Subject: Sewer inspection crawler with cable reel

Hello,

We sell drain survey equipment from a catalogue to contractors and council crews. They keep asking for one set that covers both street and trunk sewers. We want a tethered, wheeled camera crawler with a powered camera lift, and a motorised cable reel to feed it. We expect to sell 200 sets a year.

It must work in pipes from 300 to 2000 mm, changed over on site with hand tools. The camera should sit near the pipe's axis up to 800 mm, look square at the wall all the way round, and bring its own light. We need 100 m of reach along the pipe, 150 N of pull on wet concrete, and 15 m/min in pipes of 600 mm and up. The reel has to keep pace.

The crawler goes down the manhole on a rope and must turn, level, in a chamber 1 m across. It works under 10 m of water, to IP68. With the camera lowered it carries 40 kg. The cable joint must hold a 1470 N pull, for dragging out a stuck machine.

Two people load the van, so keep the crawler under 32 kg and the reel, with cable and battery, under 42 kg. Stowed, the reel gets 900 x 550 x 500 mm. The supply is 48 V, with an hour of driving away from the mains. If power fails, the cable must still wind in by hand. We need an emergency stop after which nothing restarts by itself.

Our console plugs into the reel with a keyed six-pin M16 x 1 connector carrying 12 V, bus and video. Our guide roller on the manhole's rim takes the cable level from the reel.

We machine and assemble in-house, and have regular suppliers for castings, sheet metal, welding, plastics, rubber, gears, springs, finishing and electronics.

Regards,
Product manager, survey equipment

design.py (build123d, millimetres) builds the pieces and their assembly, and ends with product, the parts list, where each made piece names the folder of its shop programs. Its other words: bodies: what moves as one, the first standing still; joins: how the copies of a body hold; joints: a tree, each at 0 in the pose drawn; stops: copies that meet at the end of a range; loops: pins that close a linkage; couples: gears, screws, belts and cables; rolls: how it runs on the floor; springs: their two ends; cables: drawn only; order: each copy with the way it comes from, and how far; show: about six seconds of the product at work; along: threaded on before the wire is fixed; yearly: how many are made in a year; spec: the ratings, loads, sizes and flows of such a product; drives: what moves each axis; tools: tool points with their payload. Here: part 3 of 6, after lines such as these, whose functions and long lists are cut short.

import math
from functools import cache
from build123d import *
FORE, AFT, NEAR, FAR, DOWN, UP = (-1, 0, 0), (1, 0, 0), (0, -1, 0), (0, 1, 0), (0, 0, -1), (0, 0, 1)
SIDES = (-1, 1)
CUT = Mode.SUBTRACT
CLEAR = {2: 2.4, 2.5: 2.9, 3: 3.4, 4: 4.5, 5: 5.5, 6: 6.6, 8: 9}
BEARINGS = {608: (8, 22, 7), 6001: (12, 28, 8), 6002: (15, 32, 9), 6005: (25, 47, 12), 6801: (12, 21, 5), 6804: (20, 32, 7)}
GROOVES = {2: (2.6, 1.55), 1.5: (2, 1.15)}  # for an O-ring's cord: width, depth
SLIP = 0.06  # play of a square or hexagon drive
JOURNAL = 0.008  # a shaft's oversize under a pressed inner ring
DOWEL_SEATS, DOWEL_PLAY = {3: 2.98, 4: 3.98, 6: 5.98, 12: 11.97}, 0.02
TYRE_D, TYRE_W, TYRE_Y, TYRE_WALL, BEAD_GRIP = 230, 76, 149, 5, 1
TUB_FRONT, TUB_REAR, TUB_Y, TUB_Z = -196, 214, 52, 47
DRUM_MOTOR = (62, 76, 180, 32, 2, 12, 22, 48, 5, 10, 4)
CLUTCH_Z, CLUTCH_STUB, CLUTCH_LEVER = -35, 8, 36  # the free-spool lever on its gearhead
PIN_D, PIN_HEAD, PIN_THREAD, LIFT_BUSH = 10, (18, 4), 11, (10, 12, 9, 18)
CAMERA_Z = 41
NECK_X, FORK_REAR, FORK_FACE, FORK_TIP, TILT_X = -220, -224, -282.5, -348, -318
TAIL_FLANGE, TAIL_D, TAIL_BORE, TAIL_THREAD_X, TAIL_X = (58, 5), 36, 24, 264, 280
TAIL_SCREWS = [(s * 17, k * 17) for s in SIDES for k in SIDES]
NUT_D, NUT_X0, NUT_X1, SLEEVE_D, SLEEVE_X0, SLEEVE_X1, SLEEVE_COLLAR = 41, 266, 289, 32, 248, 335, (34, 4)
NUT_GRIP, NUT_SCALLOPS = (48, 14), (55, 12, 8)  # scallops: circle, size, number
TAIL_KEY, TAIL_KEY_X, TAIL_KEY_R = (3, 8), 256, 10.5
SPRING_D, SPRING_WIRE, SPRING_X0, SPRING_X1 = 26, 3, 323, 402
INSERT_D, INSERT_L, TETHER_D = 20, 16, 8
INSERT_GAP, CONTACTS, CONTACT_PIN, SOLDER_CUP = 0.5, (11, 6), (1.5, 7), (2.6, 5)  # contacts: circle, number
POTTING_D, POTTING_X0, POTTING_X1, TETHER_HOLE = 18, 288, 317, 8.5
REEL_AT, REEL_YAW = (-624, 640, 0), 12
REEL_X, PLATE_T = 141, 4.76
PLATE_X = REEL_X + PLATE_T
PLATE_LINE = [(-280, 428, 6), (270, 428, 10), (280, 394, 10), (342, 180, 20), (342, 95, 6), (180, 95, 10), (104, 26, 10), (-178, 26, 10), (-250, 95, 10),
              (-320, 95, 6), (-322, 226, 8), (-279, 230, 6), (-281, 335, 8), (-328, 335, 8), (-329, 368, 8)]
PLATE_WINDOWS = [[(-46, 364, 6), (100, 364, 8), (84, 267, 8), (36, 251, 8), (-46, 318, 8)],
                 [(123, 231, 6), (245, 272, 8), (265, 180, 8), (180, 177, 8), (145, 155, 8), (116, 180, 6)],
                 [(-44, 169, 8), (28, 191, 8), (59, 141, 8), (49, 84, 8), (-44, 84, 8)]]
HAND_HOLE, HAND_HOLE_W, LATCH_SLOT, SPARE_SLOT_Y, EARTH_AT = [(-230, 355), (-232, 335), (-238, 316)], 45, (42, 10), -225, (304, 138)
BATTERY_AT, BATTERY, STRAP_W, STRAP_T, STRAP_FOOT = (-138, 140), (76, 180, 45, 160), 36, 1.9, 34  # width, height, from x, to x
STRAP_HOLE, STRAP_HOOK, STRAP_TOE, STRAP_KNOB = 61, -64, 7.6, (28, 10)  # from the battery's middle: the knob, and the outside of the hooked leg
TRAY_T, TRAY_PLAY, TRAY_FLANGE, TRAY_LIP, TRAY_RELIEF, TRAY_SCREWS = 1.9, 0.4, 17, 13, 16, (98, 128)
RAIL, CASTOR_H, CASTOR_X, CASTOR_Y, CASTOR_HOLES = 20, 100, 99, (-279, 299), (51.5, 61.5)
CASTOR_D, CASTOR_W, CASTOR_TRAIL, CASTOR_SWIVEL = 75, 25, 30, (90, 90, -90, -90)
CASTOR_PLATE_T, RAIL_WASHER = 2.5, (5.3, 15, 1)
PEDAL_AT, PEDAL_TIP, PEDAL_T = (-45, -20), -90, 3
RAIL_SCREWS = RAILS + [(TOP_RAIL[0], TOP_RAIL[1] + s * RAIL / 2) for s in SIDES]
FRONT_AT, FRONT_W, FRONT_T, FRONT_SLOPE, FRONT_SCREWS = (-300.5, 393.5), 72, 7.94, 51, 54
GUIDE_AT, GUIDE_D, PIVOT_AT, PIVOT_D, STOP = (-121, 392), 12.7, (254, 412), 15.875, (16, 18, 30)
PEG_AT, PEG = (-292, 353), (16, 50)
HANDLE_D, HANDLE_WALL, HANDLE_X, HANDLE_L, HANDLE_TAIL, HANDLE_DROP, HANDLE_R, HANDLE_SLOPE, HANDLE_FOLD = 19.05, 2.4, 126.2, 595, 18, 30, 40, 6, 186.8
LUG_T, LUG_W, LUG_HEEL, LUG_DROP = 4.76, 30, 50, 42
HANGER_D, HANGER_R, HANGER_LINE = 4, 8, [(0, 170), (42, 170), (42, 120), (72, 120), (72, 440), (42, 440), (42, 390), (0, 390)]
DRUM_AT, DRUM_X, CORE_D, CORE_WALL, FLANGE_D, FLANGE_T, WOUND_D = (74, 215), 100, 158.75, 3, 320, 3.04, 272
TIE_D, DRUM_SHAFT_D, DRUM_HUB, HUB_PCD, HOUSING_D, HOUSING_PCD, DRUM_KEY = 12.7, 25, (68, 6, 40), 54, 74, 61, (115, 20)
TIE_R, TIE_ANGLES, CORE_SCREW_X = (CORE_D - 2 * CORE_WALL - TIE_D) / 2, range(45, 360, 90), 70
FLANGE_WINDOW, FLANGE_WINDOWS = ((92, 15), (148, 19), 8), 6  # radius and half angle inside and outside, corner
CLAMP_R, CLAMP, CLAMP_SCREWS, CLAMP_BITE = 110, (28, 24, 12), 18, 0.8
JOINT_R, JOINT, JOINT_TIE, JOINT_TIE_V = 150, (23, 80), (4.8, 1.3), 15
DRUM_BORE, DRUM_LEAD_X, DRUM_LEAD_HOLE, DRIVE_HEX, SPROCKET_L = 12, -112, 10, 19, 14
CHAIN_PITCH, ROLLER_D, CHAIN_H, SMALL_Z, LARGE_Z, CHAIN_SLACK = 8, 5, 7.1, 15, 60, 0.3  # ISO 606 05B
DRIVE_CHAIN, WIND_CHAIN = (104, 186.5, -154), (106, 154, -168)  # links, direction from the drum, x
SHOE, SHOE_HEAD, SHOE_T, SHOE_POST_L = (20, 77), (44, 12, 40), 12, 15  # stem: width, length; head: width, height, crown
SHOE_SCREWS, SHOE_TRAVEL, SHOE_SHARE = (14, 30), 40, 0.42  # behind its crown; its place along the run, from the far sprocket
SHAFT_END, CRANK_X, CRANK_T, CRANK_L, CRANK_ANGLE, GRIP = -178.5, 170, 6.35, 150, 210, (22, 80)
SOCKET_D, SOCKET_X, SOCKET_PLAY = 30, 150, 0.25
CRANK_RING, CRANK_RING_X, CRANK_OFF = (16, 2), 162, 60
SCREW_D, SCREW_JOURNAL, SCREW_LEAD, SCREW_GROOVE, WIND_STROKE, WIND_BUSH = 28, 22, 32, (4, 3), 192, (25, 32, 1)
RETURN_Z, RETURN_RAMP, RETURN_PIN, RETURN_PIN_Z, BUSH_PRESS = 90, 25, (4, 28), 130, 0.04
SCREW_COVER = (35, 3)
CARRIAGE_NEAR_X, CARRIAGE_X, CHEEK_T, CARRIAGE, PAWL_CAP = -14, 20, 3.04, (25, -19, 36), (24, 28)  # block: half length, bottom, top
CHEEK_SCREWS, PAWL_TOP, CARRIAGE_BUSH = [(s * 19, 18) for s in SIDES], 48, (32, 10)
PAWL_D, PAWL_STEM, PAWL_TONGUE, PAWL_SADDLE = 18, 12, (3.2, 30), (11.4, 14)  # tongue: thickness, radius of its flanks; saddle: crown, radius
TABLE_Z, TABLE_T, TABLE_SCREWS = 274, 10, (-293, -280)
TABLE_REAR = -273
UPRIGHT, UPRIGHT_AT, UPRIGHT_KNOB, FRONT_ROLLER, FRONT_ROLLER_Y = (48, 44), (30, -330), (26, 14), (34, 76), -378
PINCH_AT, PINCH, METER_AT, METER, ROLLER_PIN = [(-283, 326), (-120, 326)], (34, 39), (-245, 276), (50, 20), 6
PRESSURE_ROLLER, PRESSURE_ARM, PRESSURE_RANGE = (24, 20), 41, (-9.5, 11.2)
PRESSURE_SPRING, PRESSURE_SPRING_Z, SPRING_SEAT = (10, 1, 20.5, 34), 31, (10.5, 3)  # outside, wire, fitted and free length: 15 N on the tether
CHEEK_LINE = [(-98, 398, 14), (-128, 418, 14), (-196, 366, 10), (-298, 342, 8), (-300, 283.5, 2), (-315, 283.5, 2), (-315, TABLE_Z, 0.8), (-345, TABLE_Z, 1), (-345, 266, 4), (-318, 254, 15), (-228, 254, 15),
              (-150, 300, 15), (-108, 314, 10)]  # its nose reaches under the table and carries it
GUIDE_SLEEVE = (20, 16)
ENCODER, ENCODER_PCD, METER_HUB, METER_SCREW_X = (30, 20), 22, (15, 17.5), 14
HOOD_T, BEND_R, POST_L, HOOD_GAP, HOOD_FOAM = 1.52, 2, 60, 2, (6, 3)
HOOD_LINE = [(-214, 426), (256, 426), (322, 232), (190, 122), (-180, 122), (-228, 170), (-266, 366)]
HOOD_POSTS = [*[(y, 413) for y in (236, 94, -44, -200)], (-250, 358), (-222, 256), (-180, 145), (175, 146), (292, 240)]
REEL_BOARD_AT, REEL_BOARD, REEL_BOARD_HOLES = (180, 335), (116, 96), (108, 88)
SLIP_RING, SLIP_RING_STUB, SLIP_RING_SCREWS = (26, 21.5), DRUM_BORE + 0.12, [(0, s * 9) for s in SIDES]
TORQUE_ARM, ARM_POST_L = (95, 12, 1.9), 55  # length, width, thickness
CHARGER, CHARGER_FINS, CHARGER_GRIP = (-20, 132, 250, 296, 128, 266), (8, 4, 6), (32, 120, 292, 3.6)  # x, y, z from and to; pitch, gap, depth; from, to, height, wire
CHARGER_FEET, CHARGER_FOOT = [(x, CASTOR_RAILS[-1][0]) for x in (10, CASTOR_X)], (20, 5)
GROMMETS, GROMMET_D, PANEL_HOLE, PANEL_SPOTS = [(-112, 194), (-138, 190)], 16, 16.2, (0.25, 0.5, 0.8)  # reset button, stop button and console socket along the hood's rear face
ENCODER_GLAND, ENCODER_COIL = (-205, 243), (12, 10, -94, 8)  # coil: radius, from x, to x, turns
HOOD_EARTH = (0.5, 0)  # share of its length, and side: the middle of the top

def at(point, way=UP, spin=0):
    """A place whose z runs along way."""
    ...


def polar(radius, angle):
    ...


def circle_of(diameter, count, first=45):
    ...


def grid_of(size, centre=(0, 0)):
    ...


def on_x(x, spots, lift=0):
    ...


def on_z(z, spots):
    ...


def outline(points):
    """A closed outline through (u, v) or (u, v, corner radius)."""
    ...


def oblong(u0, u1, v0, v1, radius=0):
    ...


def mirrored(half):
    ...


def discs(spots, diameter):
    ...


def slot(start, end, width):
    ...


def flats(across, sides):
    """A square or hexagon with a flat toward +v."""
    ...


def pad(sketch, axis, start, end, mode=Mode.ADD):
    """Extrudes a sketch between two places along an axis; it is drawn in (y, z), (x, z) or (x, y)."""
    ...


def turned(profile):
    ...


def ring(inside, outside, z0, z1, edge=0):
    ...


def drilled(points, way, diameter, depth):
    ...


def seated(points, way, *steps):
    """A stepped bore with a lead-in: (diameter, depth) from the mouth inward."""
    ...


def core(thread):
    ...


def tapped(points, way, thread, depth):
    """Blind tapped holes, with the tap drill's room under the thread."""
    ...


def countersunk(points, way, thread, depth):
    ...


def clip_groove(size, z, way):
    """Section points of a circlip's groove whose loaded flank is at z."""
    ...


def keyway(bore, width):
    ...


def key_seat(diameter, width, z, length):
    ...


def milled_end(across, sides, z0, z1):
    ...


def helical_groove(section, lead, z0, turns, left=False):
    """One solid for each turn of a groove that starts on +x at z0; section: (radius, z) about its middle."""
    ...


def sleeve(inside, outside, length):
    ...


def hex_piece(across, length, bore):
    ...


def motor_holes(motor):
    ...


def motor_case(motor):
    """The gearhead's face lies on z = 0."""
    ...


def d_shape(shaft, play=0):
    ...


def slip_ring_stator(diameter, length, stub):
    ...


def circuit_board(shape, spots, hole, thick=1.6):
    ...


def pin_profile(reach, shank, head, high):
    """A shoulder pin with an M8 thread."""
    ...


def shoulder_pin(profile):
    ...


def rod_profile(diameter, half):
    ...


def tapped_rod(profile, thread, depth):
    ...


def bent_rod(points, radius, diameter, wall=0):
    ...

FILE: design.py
def tail_socket_profile():
    flange, thick = TAIL_FLANGE
    mouth = SLEEVE_X0 - INSERT_GAP
    return [(INSERT_D - 2, TUB_REAR - 3, 0.5), (TAIL_BORE - 0.06, TUB_REAR - 3, 0.4), (TAIL_BORE - 0.06, TUB_REAR), (flange, TUB_REAR), (flange, TUB_REAR + thick, 0.8), (TAIL_D + 2, TUB_REAR + thick), (TAIL_D + 2, TAIL_THREAD_X - 3, 0.8),
            (TAIL_D - 2.4, TAIL_THREAD_X - 3), (TAIL_D - 2.4, TAIL_THREAD_X + 0.15), (TAIL_D, TAIL_THREAD_X + 0.15), (TAIL_D, TAIL_X, 1), (TAIL_BORE, TAIL_X, 0.8), (TAIL_BORE, mouth), (INSERT_D, mouth), (INSERT_D, mouth - INSERT_L), (INSERT_D - 2, mouth - INSERT_L)]


def make_tail_socket():
    with BuildPart() as part:
        add(turned(tail_socket_profile()))
        drilled(on_z(TUB_REAR + TAIL_FLANGE[1], TAIL_SCREWS), UP, CLEAR[4], TAIL_FLANGE[1])
        drilled([(0, -TAIL_D / 2 - 1, TAIL_KEY_X)], NEAR, DOWEL_SEATS[TAIL_KEY[0]], TAIL_KEY[1])
    return part.part


def tail_nut_profile():
    lip, (grip, length) = TAIL_X + SLEEVE_COLLAR[1], NUT_GRIP
    return [(TAIL_D, NUT_X0), (grip, NUT_X0, 0.8), (grip, NUT_X0 + length, 0.8), (NUT_D, NUT_X0 + length), (NUT_D, NUT_X1, 1.5), (SLEEVE_D + 0.2, NUT_X1), (SLEEVE_D + 0.2, lip), (TAIL_D + 0.4, lip), (TAIL_D + 0.4, lip - 3.15), (TAIL_D, lip - 3.15)]


def make_tail_nut():
    circle, size, count = NUT_SCALLOPS
    with BuildPart() as part:
        add(turned(tail_nut_profile()))
        pad(discs(circle_of(circle, count), size), "z", NUT_X0, NUT_X1, CUT)
    return part.part


def potting_room(play=0):
    """The aramid braid is splayed in the resin, and the slug bears on the cone."""
    return [(TETHER_HOLE, POTTING_X1 + 1.7), (POTTING_D - play, POTTING_X1)]


def make_tether_potting():
    """It ends 24 mm behind the insert: the cores are soldered outside the sleeve, and their slack coils in the dry room between."""
    room = potting_room(0.04)
    return turned([(TETHER_D + 0.1, room[0][1]), *room, (room[1][0], POTTING_X0), (TETHER_D + 0.1, POTTING_X0)])


def tail_sleeve_profile():
    nose, (collar, thick), ring_x = TAIL_BORE - 0.08, SLEEVE_COLLAR, TAIL_X - 8
    return [(INSERT_D, SLEEVE_X0), (nose, SLEEVE_X0, 0.5), (nose, ring_x), (TAIL_BORE - 2.3, ring_x), (TAIL_BORE - 2.3, ring_x + 2), (nose, ring_x + 2), (nose, TAIL_X), (collar, TAIL_X), (collar, TAIL_X + thick), (SLEEVE_D, TAIL_X + thick),
            (SLEEVE_D, SLEEVE_X1, 1.5), (SPRING_D + 0.1, SLEEVE_X1), (SPRING_D + 0.1, SPRING_X0), (TETHER_HOLE, SPRING_X0), *potting_room(), (POTTING_D, SLEEVE_X0 + INSERT_L), (INSERT_D, SLEEVE_X0 + INSERT_L)]


def make_tail_sleeve():
    """Its slot finds the socket's key before the contacts meet, and takes the tether's twist."""
    with BuildPart() as part:
        add(turned(tail_sleeve_profile()))
        pad(slot((0, SLEEVE_X0), (0, TAIL_KEY_X + 1), TAIL_KEY[0] + 0.3), "y", -TAIL_BORE / 2, 0.5 - INSERT_D / 2, CUT)
    return part.part


def make_tail_spring():
    return sleeve(SPRING_D - 2 * SPRING_WIRE, SPRING_D, SPRING_X1 - SPRING_X0)


# ---- Reel: flat pieces are drawn in its (y, z), and turned ones have z along its x

def pitch_radius(teeth):
    return CHAIN_PITCH / 2 / math.sin(math.pi / teeth)


def chain_run(links, first, second):
    """The distance between two sprockets under a chain of so many links, and the slope of its runs."""
    span = links * CHAIN_PITCH / 3
    for _ in range(20):
        slope = math.asin((pitch_radius(first) - pitch_radius(second)) / span)
        span = (links - first * (0.5 + slope / math.pi) - second * (0.5 - slope / math.pi)) * CHAIN_PITCH / 2 / math.cos(slope)
    return span, math.degrees(slope)


def chain_pins(chain, first, second):
    """The rollers' places round the drum's sprocket, which has a gap on +u, and the other sprocket's place and turn."""
    links, heading, _ = chain
    (span, slope), r1, r2 = chain_run(links, first, second), pitch_radius(first), pitch_radius(second)
    centre, top, bottom, step = Vector(polar(span - CHAIN_SLACK, heading)), heading + 90 - slope, heading - 90 + slope, CHAIN_PITCH * (1 - CHAIN_SLACK / span)
    run, wrap = span * math.cos(math.radians(slope)) / CHAIN_PITCH, second * (180 - 2 * slope) / 360
    pins, turn = [], 0
    for s in (k + top * first / 360 % 1 for k in range(links)):
        if s < run:
            pins.append(Vector(polar(r1, top)) + Vector(polar(s * step, top - 90)))
        elif s < run + wrap:
            turn = top - (s - run) * 360 / second
            pins.append(centre + Vector(polar(r2, turn)))
        elif s < 2 * run + wrap:
            pins.append(centre + Vector(polar(r2, bottom)) + Vector(polar((s - run - wrap) * step, bottom - 90)))
        else:
            pins.append(Vector(polar(r1, bottom - (s - 2 * run - wrap) * 360 / first)))
    return pins, (DRUM_AT[0] + centre.X, DRUM_AT[1] + centre.Y), turn


def shoe_place(chain, first, second, centre, side):
    """A shoe's crown on the chain's upper run, from inside the loop (-1) or outside (1)."""
    span, slope = chain_run(chain[0], first, second)
    upper = chain[1] - 90 + slope
    return Pos(Vector(centre) + Vector(polar(pitch_radius(second) + side * CHAIN_H / 2, upper)) + Vector(polar(SHOE_SHARE * span, upper - 90))) * Rot(0, 0, upper + 90 * side)


DRIVE_PINS, DRUM_MOTOR_AT, DRUM_MOTOR_SPIN = chain_pins(DRIVE_CHAIN, LARGE_Z, SMALL_Z)
WIND_PINS, SCREW_AT, SCREW_TURN = chain_pins(WIND_CHAIN, SMALL_Z, LARGE_Z)
SHOES = [shoe_place(DRIVE_CHAIN, LARGE_Z, SMALL_Z, DRUM_MOTOR_AT, -1), shoe_place(WIND_CHAIN, SMALL_Z, LARGE_Z, SCREW_AT, 1)]
SHOE_HOLES = [[tuple((place * Pos(0, -v)).position)[:2] for v in SHOE_SCREWS] for place in SHOES]
SCREW_SPIN = SCREW_TURN + 360 / LARGE_Z * round((90 - (CARRIAGE_NEAR_X + WIND_STROKE / 2) * 360 / SCREW_LEAD - SCREW_TURN) * LARGE_Z / 360)
CARRIAGE_AT_X = (90 - SCREW_SPIN) * SCREW_LEAD / 360 - WIND_STROKE / 2  # where the right-hand groove passes under the pawl
PAWL_SPIN = math.degrees(math.atan(SCREW_LEAD / math.pi / (SCREW_D - SCREW_GROOVE[1]))) - 90
STOP_AT = tuple(Vector(PIVOT_AT) + Vector(STOP[2], -LUG_DROP - STOP[0] / 2).rotate(Axis.Z, -HANDLE_SLOPE))[:2]
FRONT_HOLES = [tuple(Vector(FRONT_AT) + Vector(polar(s * FRONT_SCREWS / 2, FRONT_SLOPE)))[:2] for s in SIDES]
HOUSING_HOLES = [(DRUM_AT[0] + s * HOUSING_PCD / 2, DRUM_AT[1]) for s in SIDES]
DRUM_MOTOR_HOLES = [(DRUM_MOTOR_AT[0] + y, DRUM_MOTOR_AT[1] + z) for y, z in motor_holes(DRUM_MOTOR)]
TRAY_HOLES, CLAMP_HOLES = grid_of(TRAY_SCREWS, BATTERY_AT), [(0, CLAMP_R + s * CLAMP_SCREWS / 2) for s in SIDES]
PRESSURE_AT = (METER_AT[0], METER_AT[1] + (METER[0] + PRESSURE_ROLLER[0]) / 2 + TETHER_D)
PRESSURE_PIVOT = (PRESSURE_AT[0] + PRESSURE_ARM, PRESSURE_AT[1])
SPRING_FOOT = (SCREW_AT[0] - CARRIAGE[0] + SPRING_SEAT[1], PRESSURE_AT[1] + PRESSURE_SPRING_Z)
STRAP_Z = BATTERY_AT[1] + 20
FRAME_SCREWS, HANDLE_SCREWS = [*RAIL_SCREWS, GUIDE_AT], [PIVOT_AT, STOP_AT]
ARM_POST_AT, SCREW_SHOULDER = (DRUM_AT[0] + TORQUE_ARM[0], DRUM_AT[1]), REEL_X - WIND_BUSH[2] - 0.15


def roller_chain(pins):
    links = [slot(p, q, CHAIN_H) for p, q in zip(pins, pins[1:] + pins[:1])]
    with BuildPart() as part:
        for s in SIDES:
            pad(Sketch(links[::2]), "z", s * 1.6, s * 2.5)
            pad(Sketch(links[1::2]), "z", s * 2.5, s * 3.3)
        pad(discs(pins, ROLLER_D), "z", -1.6, 1.6)
    return part.part


@cache
def sprocket(teeth, bore):
    pitch, half = pitch_radius(teeth), SPROCKET_L / 2
    with BuildPart() as part:
        with BuildSketch(Plane.XY.offset(-1.4)):
            Circle(pitch + 2.6)
            with PolarLocations(pitch, teeth):
                add(discs([(0, 0)], ROLLER_D + 0.2) + outline([(-0.9, -2.4), (3.2, -4), (3.2, 4), (-0.9, 2.4)]), mode=CUT)
        extrude(amount=2.8)
        pad(discs([(0, 0)], 29), "z", -half, half)
        pad(flats(DRIVE_HEX + SLIP, 6) if bore == DRIVE_HEX else d_shape(bore, 0.03), "z", -half, half, CUT)
        if bore != DRIVE_HEX:
            drilled([(15, 0, 4.3)], AFT, 4, 12)
    return part.part


def make_chain_shoe():
    """It is pushed against the slack run and clamped; its slot takes up 13 mm of chain, the 1.5% at which the chain is worn out."""
    (stem, length), (width, high, crown) = SHOE, SHOE_HEAD
    with BuildPart() as part:
        with BuildSketch() as side:
            add(discs([(0, -crown)], 2 * crown) & oblong(-width / 2, width / 2, -high, 1, 2))
            add(oblong(-stem / 2, stem / 2, -length, -1.5, 6))
            fillet([v for v in side.vertices() if abs(v.Y + high) < 0.01 and abs(v.X) < stem / 2 + 0.01], 6)
            add(slot((0, -SHOE_SCREWS[0]), (0, -SHOE_SCREWS[1] - SHOE_TRAVEL), CLEAR[5]), mode=CUT)
        extrude(amount=SHOE_T, dir=UP)
    return part.part


def side_plate(outside):
    """What both side plates have; outside is the way that the outer face looks."""
    face = PLATE_T * (outside == UP)
    with BuildPart() as part:
        pad(outline(PLATE_LINE), "z", 0, PLATE_T)
        countersunk(on_z(face, FRAME_SCREWS + HOUSING_HOLES), outside, 5, PLATE_T)
        countersunk(on_z(face, HANDLE_SCREWS), outside, 6, PLATE_T)
        drilled(on_z(PLATE_T, FRONT_HOLES), UP, CLEAR[4], PLATE_T)
        drilled(on_z(PLATE_T, [DRUM_AT]), UP, 38, PLATE_T)
        drilled(on_z(PLATE_T, [SCREW_AT]), UP, WIND_BUSH[0], PLATE_T)
    return part.part


def make_drive_side_plate():
    with BuildPart() as part:
        add(side_plate(DOWN))
        drilled(on_z(PLATE_T, [DRUM_MOTOR_AT]), UP, DRUM_MOTOR[3] + 0.3, PLATE_T)
        countersunk(on_z(0, DRUM_MOTOR_HOLES), DOWN, 5, PLATE_T)
        drilled(on_z(PLATE_T, [*HOOD_POSTS, ARM_POST_AT]), UP, 4, PLATE_T)  # M4
        drilled(on_z(PLATE_T, grid_of(REEL_BOARD_HOLES, REEL_BOARD_AT)), UP, 3, PLATE_T)  # M3
        drilled(on_z(PLATE_T, sum(SHOE_HOLES, [])), UP, 5, PLATE_T)  # M5
        drilled(on_z(PLATE_T, GROMMETS), UP, GROMMET_D, PLATE_T)
        drilled(on_z(PLATE_T, [ENCODER_GLAND]), UP, 12, PLATE_T)  # M12 x 1.5
        drilled(on_z(PLATE_T, [PEG_AT]), UP, CLEAR[5], PLATE_T)
    return part.part


def make_crank_side_plate():
    (y, z), (width, high) = BATTERY_AT, BATTERY[:2]
    with BuildPart() as part:
        add(side_plate(UP))
        for window in PLATE_WINDOWS:
            pad(outline(window), "z", 0, PLATE_T, CUT)
        with BuildSketch():
            SlotArc(Edge.make_three_point_arc(*HAND_HOLE), HAND_HOLE_W)
            with Locations((y - STRAP_HOLE, STRAP_Z), (SPARE_SLOT_Y, STRAP_Z)):
                RectangleRounded(*LATCH_SLOT[::-1], 1)
        extrude(amount=PLATE_T, dir=UP, mode=CUT)
        pad(oblong(y - width / 2 - 0.4, y + width / 2 + 0.4, z - high / 2 - 0.1, z + high / 2 + 0.5, 3), "z", 0, PLATE_T, CUT)
        drilled([(y + STRAP_HOLE, STRAP_Z, PLATE_T)], UP, 5, PLATE_T)  # M5
        drilled(on_z(PLATE_T, [EARTH_AT]), UP, 4, PLATE_T)  # M4
        drilled(on_z(PLATE_T, TRAY_HOLES), UP, CLEAR[4], PLATE_T)
    return part.part


def rail_section(cells):
    """T-slot profile 20 x 20 or 20 x 40, with 6 mm slots."""
    middles = [(0, (k - (cells - 1) / 2) * RAIL) for k in range(cells)]
    tee = outline(mirrored([(3, 11), (3, 8.2), (5.5, 8.2), (5.5, 6.7), (2.8, 4)]))
    slots = [Pos(*m) * Rot(0, 0, a) * tee for m in middles for a in (90, 270)] + [Pos(*middles[-1]) * tee, Pos(*middles[0]) * Rot(0, 0, 180) * tee]
    room = [outline(mirrored([(2.8, 6), (7.5, 1.3), (7.5, -1.3), (2.8, -6)]))] if cells > 1 else []
    return oblong(-RAIL / 2, RAIL / 2, -cells * RAIL / 2, cells * RAIL / 2, 1) - [*slots, *room, discs(middles, core(5))], middles


def rail(cells):
    section, middles = rail_section(cells)
    with BuildPart() as part:
        pad(section, "x", -REEL_X, REEL_X)
        for s in SIDES:
            drilled(on_x(s * REEL_X, middles), (s, 0, 0), 5, 13)  # M5
    return part.part


CASTOR_BOLTS_X = [k * CASTOR_X + s * CASTOR_HOLES[0] / 2 for k in SIDES for s in SIDES]


def make_castor_rail():
    with BuildPart() as part:
        add(rail(1))
        drilled([(x, 0, RAIL / 2) for x in CASTOR_BOLTS_X], UP, 5.5, RAIL)
    return part.part


def make_belly_rail():
    return rail(1)


def make_top_rail():
    return rail(2)


def make_front_plate():
    with BuildPart() as part:
        pad(oblong(-REEL_X, REEL_X, -FRONT_W / 2, FRONT_W / 2), "z", -FRONT_T / 2, FRONT_T / 2)
        for s in SIDES:
            tapped([(s * REEL_X, k * FRONT_SCREWS / 2, 0) for k in SIDES], (s, 0, 0), 4, 9)
    return part.part


def make_guide_rod():
    return tapped_rod(rod_profile(GUIDE_D, REEL_X), 5, 13)


def make_pivot_rod():
    return tapped_rod(rod_profile(PIVOT_D, REEL_X), 6, 13)


def peg_profile(peg):
    diameter, length = peg[:2]
    waist = [(diameter, length - 12, 0.5), (diameter - 3, length - 12), (diameter - 3, length - 4), (diameter, length - 4, 0.5)] if peg == PEG else []
    return [(0, 0), (diameter, 0, 0.5), *waist, (diameter, length, 1), (0, length)]


def peg(size, thread):
    with BuildPart() as part:
        add(turned(peg_profile(size)))
        tapped([(0, 0, 0)], DOWN, thread, 13)
    return part.part


def make_handle_stop():
    return peg(STOP, 6)


def make_cable_peg():
    return peg(PEG, 5)


HANDLE_LINE = [(s * HANDLE_X, y, -HANDLE_DROP) for s, y in ((-1, -HANDLE_TAIL), (-1, HANDLE_L), (1, HANDLE_L), (1, -HANDLE_TAIL))]
HANGER_POINTS = [(HANDLE_D / 2 - HANDLE_X + u, y, -HANDLE_DROP) for u, y in HANGER_LINE]


def make_handle():
    return bent_rod(HANDLE_LINE, HANDLE_R, HANDLE_D, HANDLE_WALL)


def make_cable_hanger():
    return bent_rod(HANGER_POINTS, HANGER_R, HANGER_D)


def make_handle_lug():
    """Its heel bears on the stop, close to the side plate."""
    half = LUG_W / 2
    with BuildPart() as part:
        pad(outline([(-half, half, half - 2), (half - 7, half, half), (LUG_HEEL, HANDLE_D / 2 - HANDLE_DROP, 5), (LUG_HEEL, -LUG_DROP, 3), (3 - half, -LUG_DROP, 3)]), "z", 0, LUG_T)
        drilled([(0, 0, LUG_T)], UP, PIVOT_D + 0.3, LUG_T)
    return part.part


def core_screws():
    return [Rot(0, 0, angle) * at((CORE_D / 2, 0, s * CORE_SCREW_X), AFT) for angle in TIE_ANGLES for s in SIDES]


def make_drum_core():
    """It is screwed to the four ties, which drive it."""
    with BuildPart() as part:
        add(turned(ring(CORE_D - 2 * CORE_WALL, CORE_D, 0.1 - DRUM_X, DRUM_X - 0.1)))
        with Locations(*core_screws()):
            countersunk([(0, 0, 0)], UP, 3, 2 * CORE_WALL)
    return part.part

def make_tether_clamp():
    """It squeezes the tether's inner end against a spoke, on the outside of the drive flange."""
    width, length, high = CLAMP
    with BuildPart() as part:
        pad(oblong(-length / 2, length / 2, CLAMP_R - width / 2, CLAMP_R + width / 2, 2), "z", 0, high)
        pad(oblong(-length, length, CLAMP_R - TETHER_D / 2, CLAMP_R + TETHER_D / 2), "z", 0, TETHER_D - CLAMP_BITE, CUT)
        drilled(on_z(high, CLAMP_HOLES), UP, 4, high)  # M4
    return part.part


def make_tether_joint():
    diameter, length = JOINT
    half = [(diameter, length / 2 - 14, 1), (diameter - 4, length / 2 - 14), (diameter - 4, length / 2, 2), (0, length / 2)]
    return turned([*[(p[0], -p[1], *p[2:]) for p in half[::-1]], *half])


def make_joint_tie():
    """Round the joint and the flange's rim; the flange's inner face is z = 0."""
    (width, thick), half = JOINT_TIE, JOINT[0] / 2
    loop = lambda grow: slot((0, 0), (0, FLANGE_T + half), 2 * (half + grow)) & oblong(-JOINT_R, JOINT_R, -grow, JOINT_R)
    with BuildPart() as part:
        pad(loop(thick) - loop(0), "y", -width / 2, width / 2)
        pad(oblong(-half - 5.6, -half - 0.5, 1, 9, 1), "y", -4, 4)
    return part.part


def flange_window(inside):
    (_, angle), (outside, spread), corner = FLANGE_WINDOW
    return outline([(*polar(r, a), corner) for r, a in ((inside, -angle), (outside, -spread), (outside, spread), (inside, angle))])


def make_drum_flange():
    with BuildPart() as part:
        with BuildSketch():
            Circle(FLANGE_D / 2)
            with PolarLocations(0, FLANGE_WINDOWS):
                add(flange_window(FLANGE_WINDOW[0][0]), mode=CUT)
            add(flange_window(CORE_D / 2 / math.cos(math.radians(FLANGE_WINDOW[0][1]))), mode=CUT)  # down to the core, for the tether's inner end
        extrude(amount=FLANGE_T)
        drilled([(0, 0, FLANGE_T)], UP, DRUM_HUB[2] + 0.3, FLANGE_T)
        drilled(on_z(FLANGE_T, circle_of(HUB_PCD, 4)), UP, CLEAR[5], FLANGE_T)
        drilled(on_z(FLANGE_T, circle_of(2 * TIE_R, 4)), UP, CLEAR[6], FLANGE_T)
        countersunk(on_z(0, CLAMP_HOLES), DOWN, 4, FLANGE_T)
    return part.part


def make_drum_tie():
    with BuildPart() as part:
        add(tapped_rod(rod_profile(TIE_D, DRUM_X), 6, 15))
        tapped([(TIE_D / 2, 0, s * CORE_SCREW_X) for s in SIDES], AFT, 3, 8)
    return part.part


def drum_hub_profile():
    (flange, thick, boss), bore, end = DRUM_HUB, DRUM_SHAFT_D + 0.04, REEL_X - BEARINGS[6005][2] - 0.1
    return [(bore, DRUM_X - thick, 0.5), (flange, DRUM_X - thick, 0.5), (flange, DRUM_X, 0.3), (boss, DRUM_X), (boss, end - 3, 0.5), (35, end - 3), (35, end), (bore, end, 0.4)]


def make_drum_hub():
    with BuildPart() as part:
        add(turned(drum_hub_profile()))
        pad(keyway(DRUM_SHAFT_D, 8), "z", 0, REEL_X, CUT)
        drilled(on_z(DRUM_X, circle_of(HUB_PCD, 4)), UP, 5, DRUM_HUB[1])  # M5
        drilled([(0, -DRUM_HUB[2] / 2, -DRUM_LEAD_X)], NEAR, DRUM_LEAD_HOLE + 2, DRUM_HUB[2] / 2)  # the slip ring's lead comes out here
    return part.part


def drum_shaft_profile():
    inner, outer, journal, half = DRIVE_CHAIN[2] + SPROCKET_L / 2, WIND_CHAIN[2] - SPROCKET_L / 2 - 0.1, DRUM_SHAFT_D + JOURNAL, GROOVES[CRANK_RING[1]][0] / 2
    return [(DRUM_BORE, SHAFT_END, 0.4), (17, SHAFT_END, 0.4), *clip_groove(17, outer, -1)[:0:-1], (21.8, outer, 0.5), (21.8, inner), (journal, inner, 0.5), (journal, SOCKET_X, 0.5), (21.8, SOCKET_X),
            (21.8, CRANK_RING_X - half), (CRANK_RING[0], CRANK_RING_X - half), (CRANK_RING[0], CRANK_RING_X + half), (21.8, CRANK_RING_X + half),
            (21.8, CRANK_X - 0.5, 1.2), (0, CRANK_X - 0.5), (0, DRUM_LEAD_X + 8.2), (DRUM_BORE, DRUM_LEAD_X + 6)]


def make_drum_shaft():
    with BuildPart() as part:
        add(turned(drum_shaft_profile()))
        milled_end(DRIVE_HEX, 6, SHAFT_END, DRIVE_CHAIN[2] + SPROCKET_L / 2)
        milled_end(DRIVE_HEX, 6, SOCKET_X, CRANK_X)
        for s in SIDES:
            key_seat(DRUM_SHAFT_D, 8, s * DRUM_KEY[0], DRUM_KEY[1])
        drilled([(0, DRUM_SHAFT_D, DRUM_LEAD_X)], FAR, DRUM_LEAD_HOLE, DRUM_SHAFT_D)
    return part.part


def housing_profile():
    bore, outside, width = BEARINGS[6005]
    return [(outside - 5, REEL_X - width - 2.5, 0.3), (HOUSING_D, REEL_X - width - 2.5, 1), (HOUSING_D, REEL_X, 0.5), (outside, REEL_X, 0.4), (outside, REEL_X - width), (outside - 5, REEL_X - width)]


def make_bearing_housing():
    with BuildPart() as part:
        add(turned(housing_profile()))
        drilled(on_z(REEL_X, circle_of(HOUSING_PCD, 2, 0)), UP, 5, 15)  # M5
    return part.part


def make_wound_tether():
    turns = 2 * DRUM_X // TETHER_D
    with BuildPart() as part:
        with BuildSketch(Plane.XZ):
            add(oblong(CORE_D / 2, (WOUND_D - TETHER_D) / 2, 0.1 - DRUM_X, DRUM_X - 0.1))
            add(discs([((WOUND_D - TETHER_D) / 2, (k - turns // 2) * TETHER_D) for k in range(turns)], TETHER_D - 0.4))
        revolve(axis=Axis.Z)
    return part.part


def make_crank():
    with BuildPart() as part:
        pad(discs([(0, 0)], 38) + discs([(CRANK_L, 0)], 24) + outline([(0, -16), (CRANK_L, -11), (CRANK_L, 11), (0, 16)]), "z", 0, CRANK_T)
        drilled([(CRANK_L, 0, CRANK_T)], UP, 8, CRANK_T)  # M8
    return part.part


def crank_socket_profile():
    return ring(DRIVE_HEX, SOCKET_D, SOCKET_X, CRANK_X, 0.5)


def make_crank_socket():
    """The crank is pushed on over an O-ring, which keeps it there, and is pulled off before the motor runs. With the clutch out it winds in tether along a pipe;
    the crawler goes up and down a manhole on a rope at its hook post, never on the tether."""
    with BuildPart() as part:
        add(turned(crank_socket_profile()))
        pad(flats(DRIVE_HEX + SOCKET_PLAY, 6), "z", SOCKET_X, CRANK_X, CUT)
    return part.part


def make_crank_grip():
    diameter, length = GRIP
    return turned([(0, -11), (8, -11, 0.8), (8, 0), (diameter - 6, 0), (diameter - 6, 8), (diameter, 14), (diameter, length, 2), (0, length)])


def screw_profile():
    hexagon, clip = WIND_CHAIN[2] + SPROCKET_L / 2, WIND_CHAIN[2] - SPROCKET_L / 2 - 0.1
    return [(0, SHAFT_END), (17, SHAFT_END, 0.4), *clip_groove(17, clip, -1)[:0:-1], (21.6, clip, 0.5), (21.6, hexagon), (SCREW_JOURNAL, hexagon), (SCREW_JOURNAL, -RETURN_Z), (SCREW_D, -RETURN_Z),
            (SCREW_D, RETURN_Z), (SCREW_JOURNAL, RETURN_Z), (SCREW_JOURNAL, PLATE_X + 1, 0.8), (0, PLATE_X + 1)]


def make_reversing_screw():
    width, deep = SCREW_GROOVE
    section = [(SCREW_D / 2 - deep, -width / 2), (SCREW_D / 2 + 1, -width / 2), (SCREW_D / 2 + 1, width / 2), (SCREW_D / 2 - deep, width / 2)]
    with BuildPart() as part:
        add(turned(screw_profile()))
        for left in (False, True):
            for turn in helical_groove([(r + 0.02 * (1 + left), z) for r, z in section], SCREW_LEAD, -WIND_STROKE / 2, WIND_STROKE // SCREW_LEAD, left):
                add(turn, mode=CUT)
        milled_end(DRIVE_HEX, 6, SHAFT_END, WIND_CHAIN[2] + SPROCKET_L / 2)
        drilled([(SCREW_D / 2, 0, s * RETURN_PIN_Z) for s in SIDES], AFT, DOWEL_SEATS[RETURN_PIN[0]], SCREW_D)
    return part.part


def return_collar_profile():
    return [(SCREW_JOURNAL + 0.04, RETURN_Z, 0.3), (SCREW_D, RETURN_Z), (SCREW_D, SCREW_SHOULDER, 0.5), (SCREW_JOURNAL + 0.04, SCREW_SHOULDER, 0.3)]


def make_return_collar():
    """Half of its end is cut to a slope, which carries on the grooves' outer walls and swings the pawl over in half a turn."""
    with BuildPart() as part:
        add(turned(return_collar_profile()))
        pad(outline([(0, RETURN_Z), (SCREW_D, RETURN_Z), (SCREW_D, RETURN_Z + SCREW_D * math.tan(math.radians(RETURN_RAMP)))]), "y", -SCREW_D, SCREW_D, CUT)
        drilled([(SCREW_D / 2 + 1, 0, RETURN_PIN_Z)], AFT, RETURN_PIN[0] + DOWEL_PLAY, SCREW_D + 2)
    return part.part


def screw_bush_profile():
    (seat, flange, thick), bore = WIND_BUSH, SCREW_JOURNAL + 0.1
    return [(bore, -PLATE_T, 0.3), (seat + BUSH_PRESS, -PLATE_T, 0.4), (seat + BUSH_PRESS, 0), (flange, 0), (flange, thick), (bore, thick, 0.3)]


def make_screw_bush():
    return turned(screw_bush_profile())


def screw_cover_profile():
    diameter, thick = SCREW_COVER
    return [(0, thick / 2), (WIND_BUSH[0], thick / 2), (WIND_BUSH[0], 0), (diameter, 0), (diameter, thick, 0.5), (SCREW_JOURNAL, thick), (SCREW_JOURNAL, thick - 0.5), (0, thick - 0.5)]


def make_screw_cover():
    """It keeps grit out of the bush on the open side."""
    return turned(screw_cover_profile())


def carriage_bush_profile():
    return ring(SCREW_D + 0.12, CARRIAGE_BUSH[0] + BUSH_PRESS, 0, CARRIAGE_BUSH[1], 0.4)


def make_carriage_bush():
    return turned(carriage_bush_profile())


def make_carriage_block():
    half, bottom, top = CARRIAGE
    with BuildPart() as part:
        pad(oblong(-half, half, bottom, top, 3), "x", -CARRIAGE_X, CARRIAGE_X)
        seated([(CARRIAGE_X, 0, 0)], AFT, (CARRIAGE_BUSH[0], 2 * CARRIAGE_X))
        drilled([(0, 0, top)], UP, PAWL_D, top)
        tapped([(0, 0, top)], UP, 20, 9)  # M20 x 1.5
        drilled([(0, -half, SPRING_FOOT[1] - SCREW_AT[1])], NEAR, *SPRING_SEAT)
        for s in SIDES:
            tapped(on_x(s * CARRIAGE_X, CHEEK_SCREWS), (s, 0, 0), 4, 8.5)
    return part.part


def pawl_profile():
    head, stem, shoulder, tips = PAWL_D - SLIP, PAWL_STEM - 0.2, CARRIAGE[2] - 7.2, PAWL_SADDLE[0] - 3.5
    return [(0, tips), (head, tips), (head, shoulder, 0.3), (stem, shoulder), (stem, PAWL_TOP, 0.5), (0, PAWL_TOP)]


def make_pawl():
    """Its pointed tongue saddles the screw over a quarter turn, twice the length of a crossing; its head swivels in the block."""
    (thick, flank), (crown, saddle) = PAWL_TONGUE, PAWL_SADDLE
    left, right = (discs([(0, s * (flank - thick / 2))], 2 * flank) for s in SIDES)
    with BuildPart() as part:
        add(turned(pawl_profile()))
        pad(discs([(0, 0)], PAWL_D + 4) - (left & right), "z", 0, SCREW_D / 2 + 0.2, CUT)
        pad(discs([(0, crown - saddle)], 2 * saddle), "y", -PAWL_D, PAWL_D, CUT)
    return part.part


def pawl_cap_profile():
    (diameter, high), top = PAWL_CAP, CARRIAGE[2]
    return [(PAWL_STEM, top - 7, 0.3), (20, top - 7, 0.9), (20, top - 2), (17.8, top - 2), (17.8, top), (diameter, top), (diameter, top + high, 1), (15, top + high), (15, top + high - 2), (0, top + high - 2), (0, PAWL_TOP + 0.2),
            (PAWL_STEM, PAWL_TOP + 0.2)]


def make_pawl_cap():
    return turned(pawl_cap_profile())


def make_carriage_cheek():
    with BuildPart() as part:
        pad(outline(CHEEK_LINE), "z", 0, CHEEK_T)
        for spots, size in (([SCREW_AT], SCREW_D + 2), ([GUIDE_AT], GUIDE_SLEEVE[1] + 0.2), ([*PINCH_AT, PRESSURE_PIVOT], DOWEL_SEATS[ROLLER_PIN]), ([METER_AT], 12.2),
                            ([(SCREW_AT[0] + y, SCREW_AT[1] + z) for y, z in CHEEK_SCREWS], CLEAR[4]), ([(y, TABLE_Z + TABLE_T / 2) for y in TABLE_SCREWS], CLEAR[5]),
                            ([(METER_AT[0] + y, METER_AT[1] + z) for y, z in circle_of(ENCODER_PCD, 3, 0)], CLEAR[3])):
            drilled(on_z(CHEEK_T, spots), UP, size, CHEEK_T)
    return part.part


def guide_sleeve_profile():
    (body, spigot), bore, end = GUIDE_SLEEVE, GUIDE_D + 0.1, CARRIAGE_X + CHEEK_T
    return [(bore, -end, 0.4), (spigot, -end, 0.3), (spigot, -CARRIAGE_X), (body, -CARRIAGE_X), (body, CARRIAGE_X), (spigot, CARRIAGE_X), (spigot, end, 0.3), (bore, end, 0.4)]


def make_guide_sleeve():
    return turned(guide_sleeve_profile())


def make_roller_table():
    """The tether leaves it level, for a guide roller on the manhole's rim; the front roller only carries slack."""
    gap, (x, y), top = FRONT_ROLLER[1] / 2 + 0.3, UPRIGHT_AT, TABLE_Z + TABLE_T
    with BuildPart() as part:
        pad(outline(mirrored([(CARRIAGE_X, TABLE_REAR, 1), (CARRIAGE_X, y + 10, 4), (gap + 7, y + 10, 6), (gap + 7, FRONT_ROLLER_Y - 8, 2), (gap, FRONT_ROLLER_Y - 8, 2), (gap, y - 16, 6)])), "z", TABLE_Z, top)
        drilled([(s * x, y, top) for s in SIDES], UP, 8, TABLE_T)  # M8
        for s in SIDES:
            tapped([(s * CARRIAGE_X, v, top - TABLE_T / 2) for v in TABLE_SCREWS], (s, 0, 0), 5, 14)
            drilled([(s * (gap + 7), FRONT_ROLLER_Y, top - TABLE_T / 2)], (s, 0, 0), DOWEL_SEATS[ROLLER_PIN], 7)
    return part.part


def roller_profile(roller, pin):
    diameter, length = roller
    return [(pin + 0.2, -length / 2, 0.4), (diameter, -length / 2, 2.5), (diameter, length / 2, 2.5), (pin + 0.2, length / 2, 0.4)]


def make_upright_roller():
    return turned(roller_profile(UPRIGHT, PIN_D))


UPRIGHT_PIN = pin_profile(TABLE_T - 0.5, UPRIGHT[1] + 1, *UPRIGHT_KNOB)


def make_upright_pin():
    return shoulder_pin(UPRIGHT_PIN)


def make_front_roller():
    return turned(roller_profile(FRONT_ROLLER, ROLLER_PIN))


def make_pinch_roller():
    return turned(roller_profile(PINCH, ROLLER_PIN))


def make_pressure_roller():
    return turned(roller_profile(PRESSURE_ROLLER, ROLLER_PIN))


def make_pressure_arm():
    """A bell crank about its origin: the spring behind its upright presses the roller on the tether, and its shoulder stops on the block."""
    half, gap, tip = PINCH[1] / 2, PRESSURE_ROLLER[1] / 2 + 0.3, -PRESSURE_ARM - 7
    face, shoulder, top = SPRING_FOOT[0] - PRESSURE_SPRING[2] + SPRING_SEAT[1] - PRESSURE_PIVOT[0], PRESSURE_SPRING_Z - 9, PRESSURE_SPRING_Z + 8
    with BuildPart() as part:
        pad(outline([(tip, -7, 6), (9, -7, 8), (9, shoulder, 1), (face, shoulder, 3.3), (face, top, 2), (face - 10, top, 2), (face - 10, 7, 8), (tip, 7, 6)]), "x", -half, half)
        pad(oblong(-gap, gap, 2 * tip, PRESSURE_ROLLER[0] / 2 + 3 - PRESSURE_ARM, 5), "z", -7, 7, CUT)
        seated([(half, 0, 0)], AFT, (ROLLER_PIN + 0.1, 2 * half))
        seated([(half, -PRESSURE_ARM, 0)], AFT, (DOWEL_SEATS[ROLLER_PIN], 2 * half))
        drilled([(0, face, PRESSURE_SPRING_Z)], FAR, *SPRING_SEAT)
    return part.part


def make_pressure_spring():
    outside, wire, length, _ = PRESSURE_SPRING
    return sleeve(outside - 2 * wire, outside, length)


def make_drum_motor():
    with BuildPart() as part:
        add(motor_case(DRUM_MOTOR))
        drilled([(-DRUM_MOTOR[0] / 2, 0, CLUTCH_Z)], FORE, CLUTCH_STUB + SLIP, 10)
    return part.part


def make_clutch_lever():
    """A quarter turn frees the output shaft from gears and brake, for pulling tether off and for cranking."""
    with BuildPart() as part:
        add(turned([(0, -9.9), (CLUTCH_STUB, -9.9), (CLUTCH_STUB, 0.1), (2 * CLUTCH_STUB, 0.1), (2 * CLUTCH_STUB, 12, 1), (0, 12)]))
        pad(slot((0, 0), (0, CLUTCH_LEVER), 10), "z", 6, 11)
    return part.part


def make_encoder_case():
    diameter, length = ENCODER
    with BuildPart() as part:
        add(turned([(0, -length), (diameter, -length, 1), (diameter, 0), (12, 0), (12, 3), (6.06, 3), (6.06, -10), (0, -10)]))
        drilled(on_z(0, circle_of(ENCODER_PCD, 3, 0)), UP, 3, 6)
    return part.part


def make_encoder_shaft():
    with BuildPart() as part:
        pad(discs([(0, 0)], ROLLER_PIN), "z", -9.9, 4)
        pad(d_shape(ROLLER_PIN), "z", 4, 32)
    return part.part


def make_measuring_wheel():
    (diameter, width), (hub, end), bore = METER, METER_HUB, ROLLER_PIN + 0.03
    with BuildPart() as part:
        add(turned([(bore, -width / 2), (diameter, -width / 2, 1), (diameter, width / 2, 1), (hub, width / 2), (hub, end), (bore, end)]))
        drilled([(hub / 2, 0, METER_SCREW_X)], AFT, 4, hub / 2)
    return part.part


def hood_sides():
    """Each flange: where its bend starts and ends on the flat face, and the way that it looks."""
    points, inset = [Vector(p) for p in HOOD_LINE], BEND_R + HOOD_T
    outward = [(q - p).normalized().rotate(Axis.Z, 90) for p, q in zip(points, points[1:] + points[:1])]
    face = [p - (outward[k - 1] + outward[k]) * (inset / (1 + outward[k - 1].dot(outward[k]))) for k, p in enumerate(points)]
    return [(p, q, way) for p, q, way in zip(face, face[1:] + face[:1], outward)]


def hood_laps():
    """How far each flange runs on past its bend's start and end, to close the corners."""
    ways = [way for _, _, way in hood_sides()]
    laps = [BEND_R * math.tan(math.radians(a.get_angle(b)) / 2) - 0.3 for a, b in zip(ways[-1:] + ways, ways)]
    return list(zip(laps, laps[1:] + laps[:1]))


def panel_place(share, side=1):
    p, q, way = hood_sides()[side]
    return Plane(p + (q - p) * share + way * (BEND_R + HOOD_T) + Vector(0, 0, POST_L / 2), x_dir=UP, z_dir=way).location


def make_drive_hood():
    """The slits at its corners are filled with seam sealer."""
    reach, deep = BEND_R + HOOD_T, POST_L + HOOD_T - HOOD_GAP
    bend = outline([(-1, 0), (reach, 0, reach), (reach, deep), (BEND_R, deep), (BEND_R, HOOD_T, BEND_R), (-1, HOOD_T)])
    with BuildPart() as part:
        pad(outline([(p.X, p.Y) for p, _, _ in hood_sides()]), "z", 0, HOOD_T)
        for (p, q, way), (before, after) in zip(hood_sides(), hood_laps()):
            along = (q - p).normalized()
            extrude(Plane(p + along, x_dir=way, z_dir=way.cross(Vector(UP))) * bend, (q - p).length - 2, dir=along)
            extrude(Plane(p - along * before, x_dir=way, z_dir=way.cross(Vector(UP))) * oblong(BEND_R, reach, reach + 1, deep), (q - p).length + before + after, dir=along)
        drilled(on_z(HOOD_T, HOOD_POSTS), UP, CLEAR[4], HOOD_T)
        with Locations(*map(panel_place, PANEL_SPOTS)):
            Cylinder(PANEL_HOLE / 2, 3 * HOOD_T, mode=CUT)  # for two 16 mm buttons and a GX16 socket
        with Locations(panel_place(*HOOD_EARTH)):
            Cylinder(CLEAR[4] / 2, 3 * HOOD_T, mode=CUT)
    return part.part


def make_hood_gasket():
    width, thick = HOOD_FOAM
    with BuildPart() as part:
        with BuildSketch():
            add(outline(HOOD_LINE))
            offset(amount=2, kind=Kind.INTERSECTION)
            offset(amount=-width, kind=Kind.INTERSECTION, mode=CUT)
        extrude(amount=thick)
    return part.part


def make_torque_arm():
    """Keeps the slip ring's stator from turning; the rotor carries it."""
    length, width, thick = TORQUE_ARM
    with BuildPart() as part:
        pad(discs([(0, 0)], SLIP_RING[0]) + slot((0, 0), (length, 0), width), "z", 0, thick)
        drilled(on_z(thick, SLIP_RING_SCREWS), UP, CLEAR[3], thick)
        drilled([(length, 0, thick)], UP, CLEAR[4], thick)
    return part.part


def make_grommet():
    d, back = GROMMET_D, -PLATE_T
    return turned([(d - 5, back - 3), (d - 2, back - 3), (d + 1.5, back), (d, back), (d, 0), (d + 4, 0), (d + 4, 2, 0.5), (d - 5, 2, 0.5)])


def make_console_socket():
    return turned([(0, -7.5), (16, -7.5), (16, -2.5), (19, -2.5), (19, 0), (16, 0), (16, 11.5), (13.2, 11.5), (13.2, 2), (0, 2)])


def make_drum_slip_ring_stator():
    with BuildPart() as part:
        add(slip_ring_stator(*SLIP_RING, SLIP_RING_STUB))
        drilled(on_z(0, SLIP_RING_SCREWS), DOWN, 3, 8)
    return part.part


def make_reel_board():
    width, high = REEL_BOARD
    return circuit_board(oblong(-width / 2, width / 2, -high / 2, high / 2), grid_of(REEL_BOARD_HOLES), 3.2)


def make_battery():
    width, high, x0, x1 = BATTERY
    with BuildPart() as part:
        pad(oblong(-width / 2, width / 2, -high / 2, high / 2, 4), "x", x0, x1)
        chamfer(part.faces().sort_by(Axis.X)[0].edges(), 2)
    return part.part


def make_battery_tray():
    """One half of the battery's bay, with the inside of its wall on z = 0; x runs inward from the side plate."""
    t, inner, outer, deep, half = TRAY_T, BEND_R, BEND_R + TRAY_T, REEL_X - BATTERY[2], BATTERY[1] / 2 + TRAY_PLAY
    flange_and_back = [(0, -TRAY_FLANGE), (t, -TRAY_FLANGE), (t, -t, inner), (deep + t, -t, outer), (deep + t, TRAY_LIP), (deep, TRAY_LIP), (deep, 0, inner), (0, 0, outer)]
    floor_and_roof = mirrored([(half + t, -t, outer), (half + t, TRAY_LIP), (half, TRAY_LIP), (half, 0, inner)])
    with BuildPart() as part:
        pad(outline(flange_and_back), "y", TRAY_RELIEF - half, half - TRAY_RELIEF)
        pad(outline(floor_and_roof), "x", TRAY_RELIEF, deep - TRAY_RELIEF)
        drilled([(0, s * TRAY_SCREWS[1] / 2, (BATTERY[0] - TRAY_SCREWS[0]) / 2 + TRAY_PLAY) for s in SIDES], FORE, CLEAR[4], t)
    return part.part


def make_battery_strap():
    """Its toe hooks behind the side plate, and a knob holds its foot."""
    crown, rise, t, leg, back = BATTERY[0] / 2 + 3, BATTERY[3] - PLATE_X, STRAP_T, STRAP_HOOK, -PLATE_T
    inner, outer = BEND_R, BEND_R + t
    foot = [(crown, rise, inner), (crown, 0, outer), (crown + STRAP_FOOT, 0), (crown + STRAP_FOOT, t), (crown + t, t, inner), (crown + t, rise + t, outer)]
    hook = [(leg, rise + t, outer), (leg, back, inner), (leg - STRAP_TOE, back), (leg - STRAP_TOE, back - t), (leg + t, back - t, outer), (leg + t, rise, inner)]
    with BuildPart() as part:
        pad(outline(foot + hook), "y", -STRAP_W / 2, STRAP_W / 2)
        drilled([(STRAP_HOLE, 0, t)], UP, CLEAR[5], t)
    return part.part


def make_strap_knob():
    diameter, high = STRAP_KNOB
    with BuildPart() as part:
        add(turned([(0, -8), (5, -8, 0.5), (5, 0), (12, 0), (12, high / 2), (diameter, high / 2, 1), (diameter, high, 2), (0, high)]))
        pad(discs(circle_of(diameter + 1, 24), 2.4), "z", 0, high, CUT)
    return part.part


def make_charger():
    (x0, x1, y0, y1, z0, z1), (pitch, gap, deep), (start, end, high, wire) = CHARGER, CHARGER_FINS, CHARGER_GRIP
    (wide, thick), seat, middle = CHARGER_FOOT, CASTOR_H + RAIL, (y0 + y1) / 2
    between_fins = oblong(y0, y1, z0 + 30, z1) - oblong(y0 + deep, y1 - deep, z0, z1 - deep)
    with BuildPart() as part:
        pad(oblong(y0, y1, z0, z1, 4), "x", x0, x1)
        for x in range(x0 + pitch, x1, pitch):
            pad(between_fins, "x", x - gap / 2, x + gap / 2, CUT)
        add(bent_rod([(start, middle, z1 - 2 * deep), (start, middle, high), (end, middle, high), (end, middle, z1 - 2 * deep)], 8, wire))
        for x, y in CHARGER_FEET:
            pad(outline([(y0 + deep, seat), (y + 10, seat), (y + 10, seat + thick), (y1 - deep, seat + thick), (y1 - deep, z0), (y0 + deep, z0)]), "x", x - wide / 2, x + wide / 2)
        drilled(on_z(seat + thick, CHARGER_FEET), UP, CLEAR[5], thick)
    return part.part


@cache
def slot_nut():
    """For the 6 mm slot of the profile whose middle is the origin."""
    with BuildPart() as part:
        pad(outline(mirrored([(2.9, 9.6), (2.9, 8.2), (5, 8.2), (5, 6.8), (3.2, 4.9)])), "x", -5, 5)
        drilled([(0, 0, RAIL / 2)], UP, 5, RAIL)
    return part.part


@cache
def flange_nut():
    """M5; its flange bridges the castor plate's holes."""
    with BuildPart() as part:
        add(hex_piece(8, 5, 5))
        add(sleeve(5, 11.8, 1))
    return part.part


def make_castor_plate():
    with BuildPart() as part:
        pad(oblong(-33.5, 33.5, -38.5, 38.5, 6) - discs(grid_of(CASTOR_HOLES), 8.2), "z", -CASTOR_PLATE_T, 0)
        add(turned([(0, -2), (50, -2), (50, -11.4, 2), (10, -11.4), (10, -14.2), (15, -14.2), (15, -16), (0, -16)]))
    return part.part


def make_castor_fork(braked=False):
    axle, half = (-CASTOR_TRAIL, CASTOR_D / 2 - CASTOR_H), CASTOR_W / 2 + 3.5
    with BuildPart() as part:
        pad(discs([(0, 0)], 50) - discs([(0, 0)], 10.1), "z", -14, -11.5)
        for s in SIDES:
            pad(outline([(16, -13), (-17, -13), (axle[0] - 12, axle[1] - 9, 8), (axle[0] + 8, axle[1] - 9, 8)]), "y", s * half, s * (half + 2.5))
            if braked:
                pad(slot(PEDAL_AT, (0, PEDAL_AT[1]), 12), "y", s * half, s * (half + 2.5))
        pad(discs([axle], 8), "y", -half - 5, half + 5)
        if braked:
            pad(discs([PEDAL_AT], 4), "y", -half, half)
    return part.part


def make_brake_pedal():
    (x, z), half = PEDAL_AT, CASTOR_W / 2 + 3.3
    with BuildPart() as part:
        pad(discs([PEDAL_AT], 8) + slot((PEDAL_TIP + PEDAL_T / 2, z + 2), (x, z + 2), PEDAL_T) - discs([PEDAL_AT], 4.1), "y", -half, half)
    return part.part


def make_castor_wheel():
    hub, half = CASTOR_W / 2 + 3.3, CASTOR_W / 2
    side = [(8.1, hub), (18, hub), (18, 5), (50, 5), (52, half), (CASTOR_D, half, 4)]
    return turned([*side, *[(p[0], -p[1], *p[2:]) for p in side[::-1]]])


def make_stop_button_body():
    return turned([(0, -30), (15.6, -30), (15.6, -10), (16, -10), (16, 0), (20, 0), (20, 5), (10.1, 5), (10.1, -6), (0, -6)])


def make_stop_button_head():
    return turned([(0, -2), (10, -2), (10, 13), (30, 13, 1), (30, 27, 5), (0, 27)])


def make_reset_button_body():
    return turned([(0, -26), (14, -26), (14, -15), (16, -15), (16, 0), (18, 0), (18, 2, 0.8), (12.2, 2), (12.2, -3.1), (0, -3.1)])


def make_reset_button_head():
    return turned([(0, -0.5), (12, -0.5), (12, 2.3, 0.25), (0, 2.3)])


# ---- Places: the near side comes first, and on each side the front

CRAWLER = Pos(0, 0, TYRE_D / 2)
CAMERA = CRAWLER * Pos(0, 0, CAMERA_Z)
POD = CAMERA * Pos(TILT_X, 0, 0)
BOTH_WAYS = [Rot(0, 0, 0), Rot(180, 0, 0)]
REEL = Pos(*REEL_AT) * Rot(0, 0, REEL_YAW)
CARRIAGE_AT = REEL * Pos(CARRIAGE_AT_X, 0, 0)
HANDLE = REEL * Pos(0, *PIVOT_AT) * Rot(-HANDLE_SLOPE, 0, 0)


def facing(frame, points, way):
    return [frame * at(p, way) for p in points]
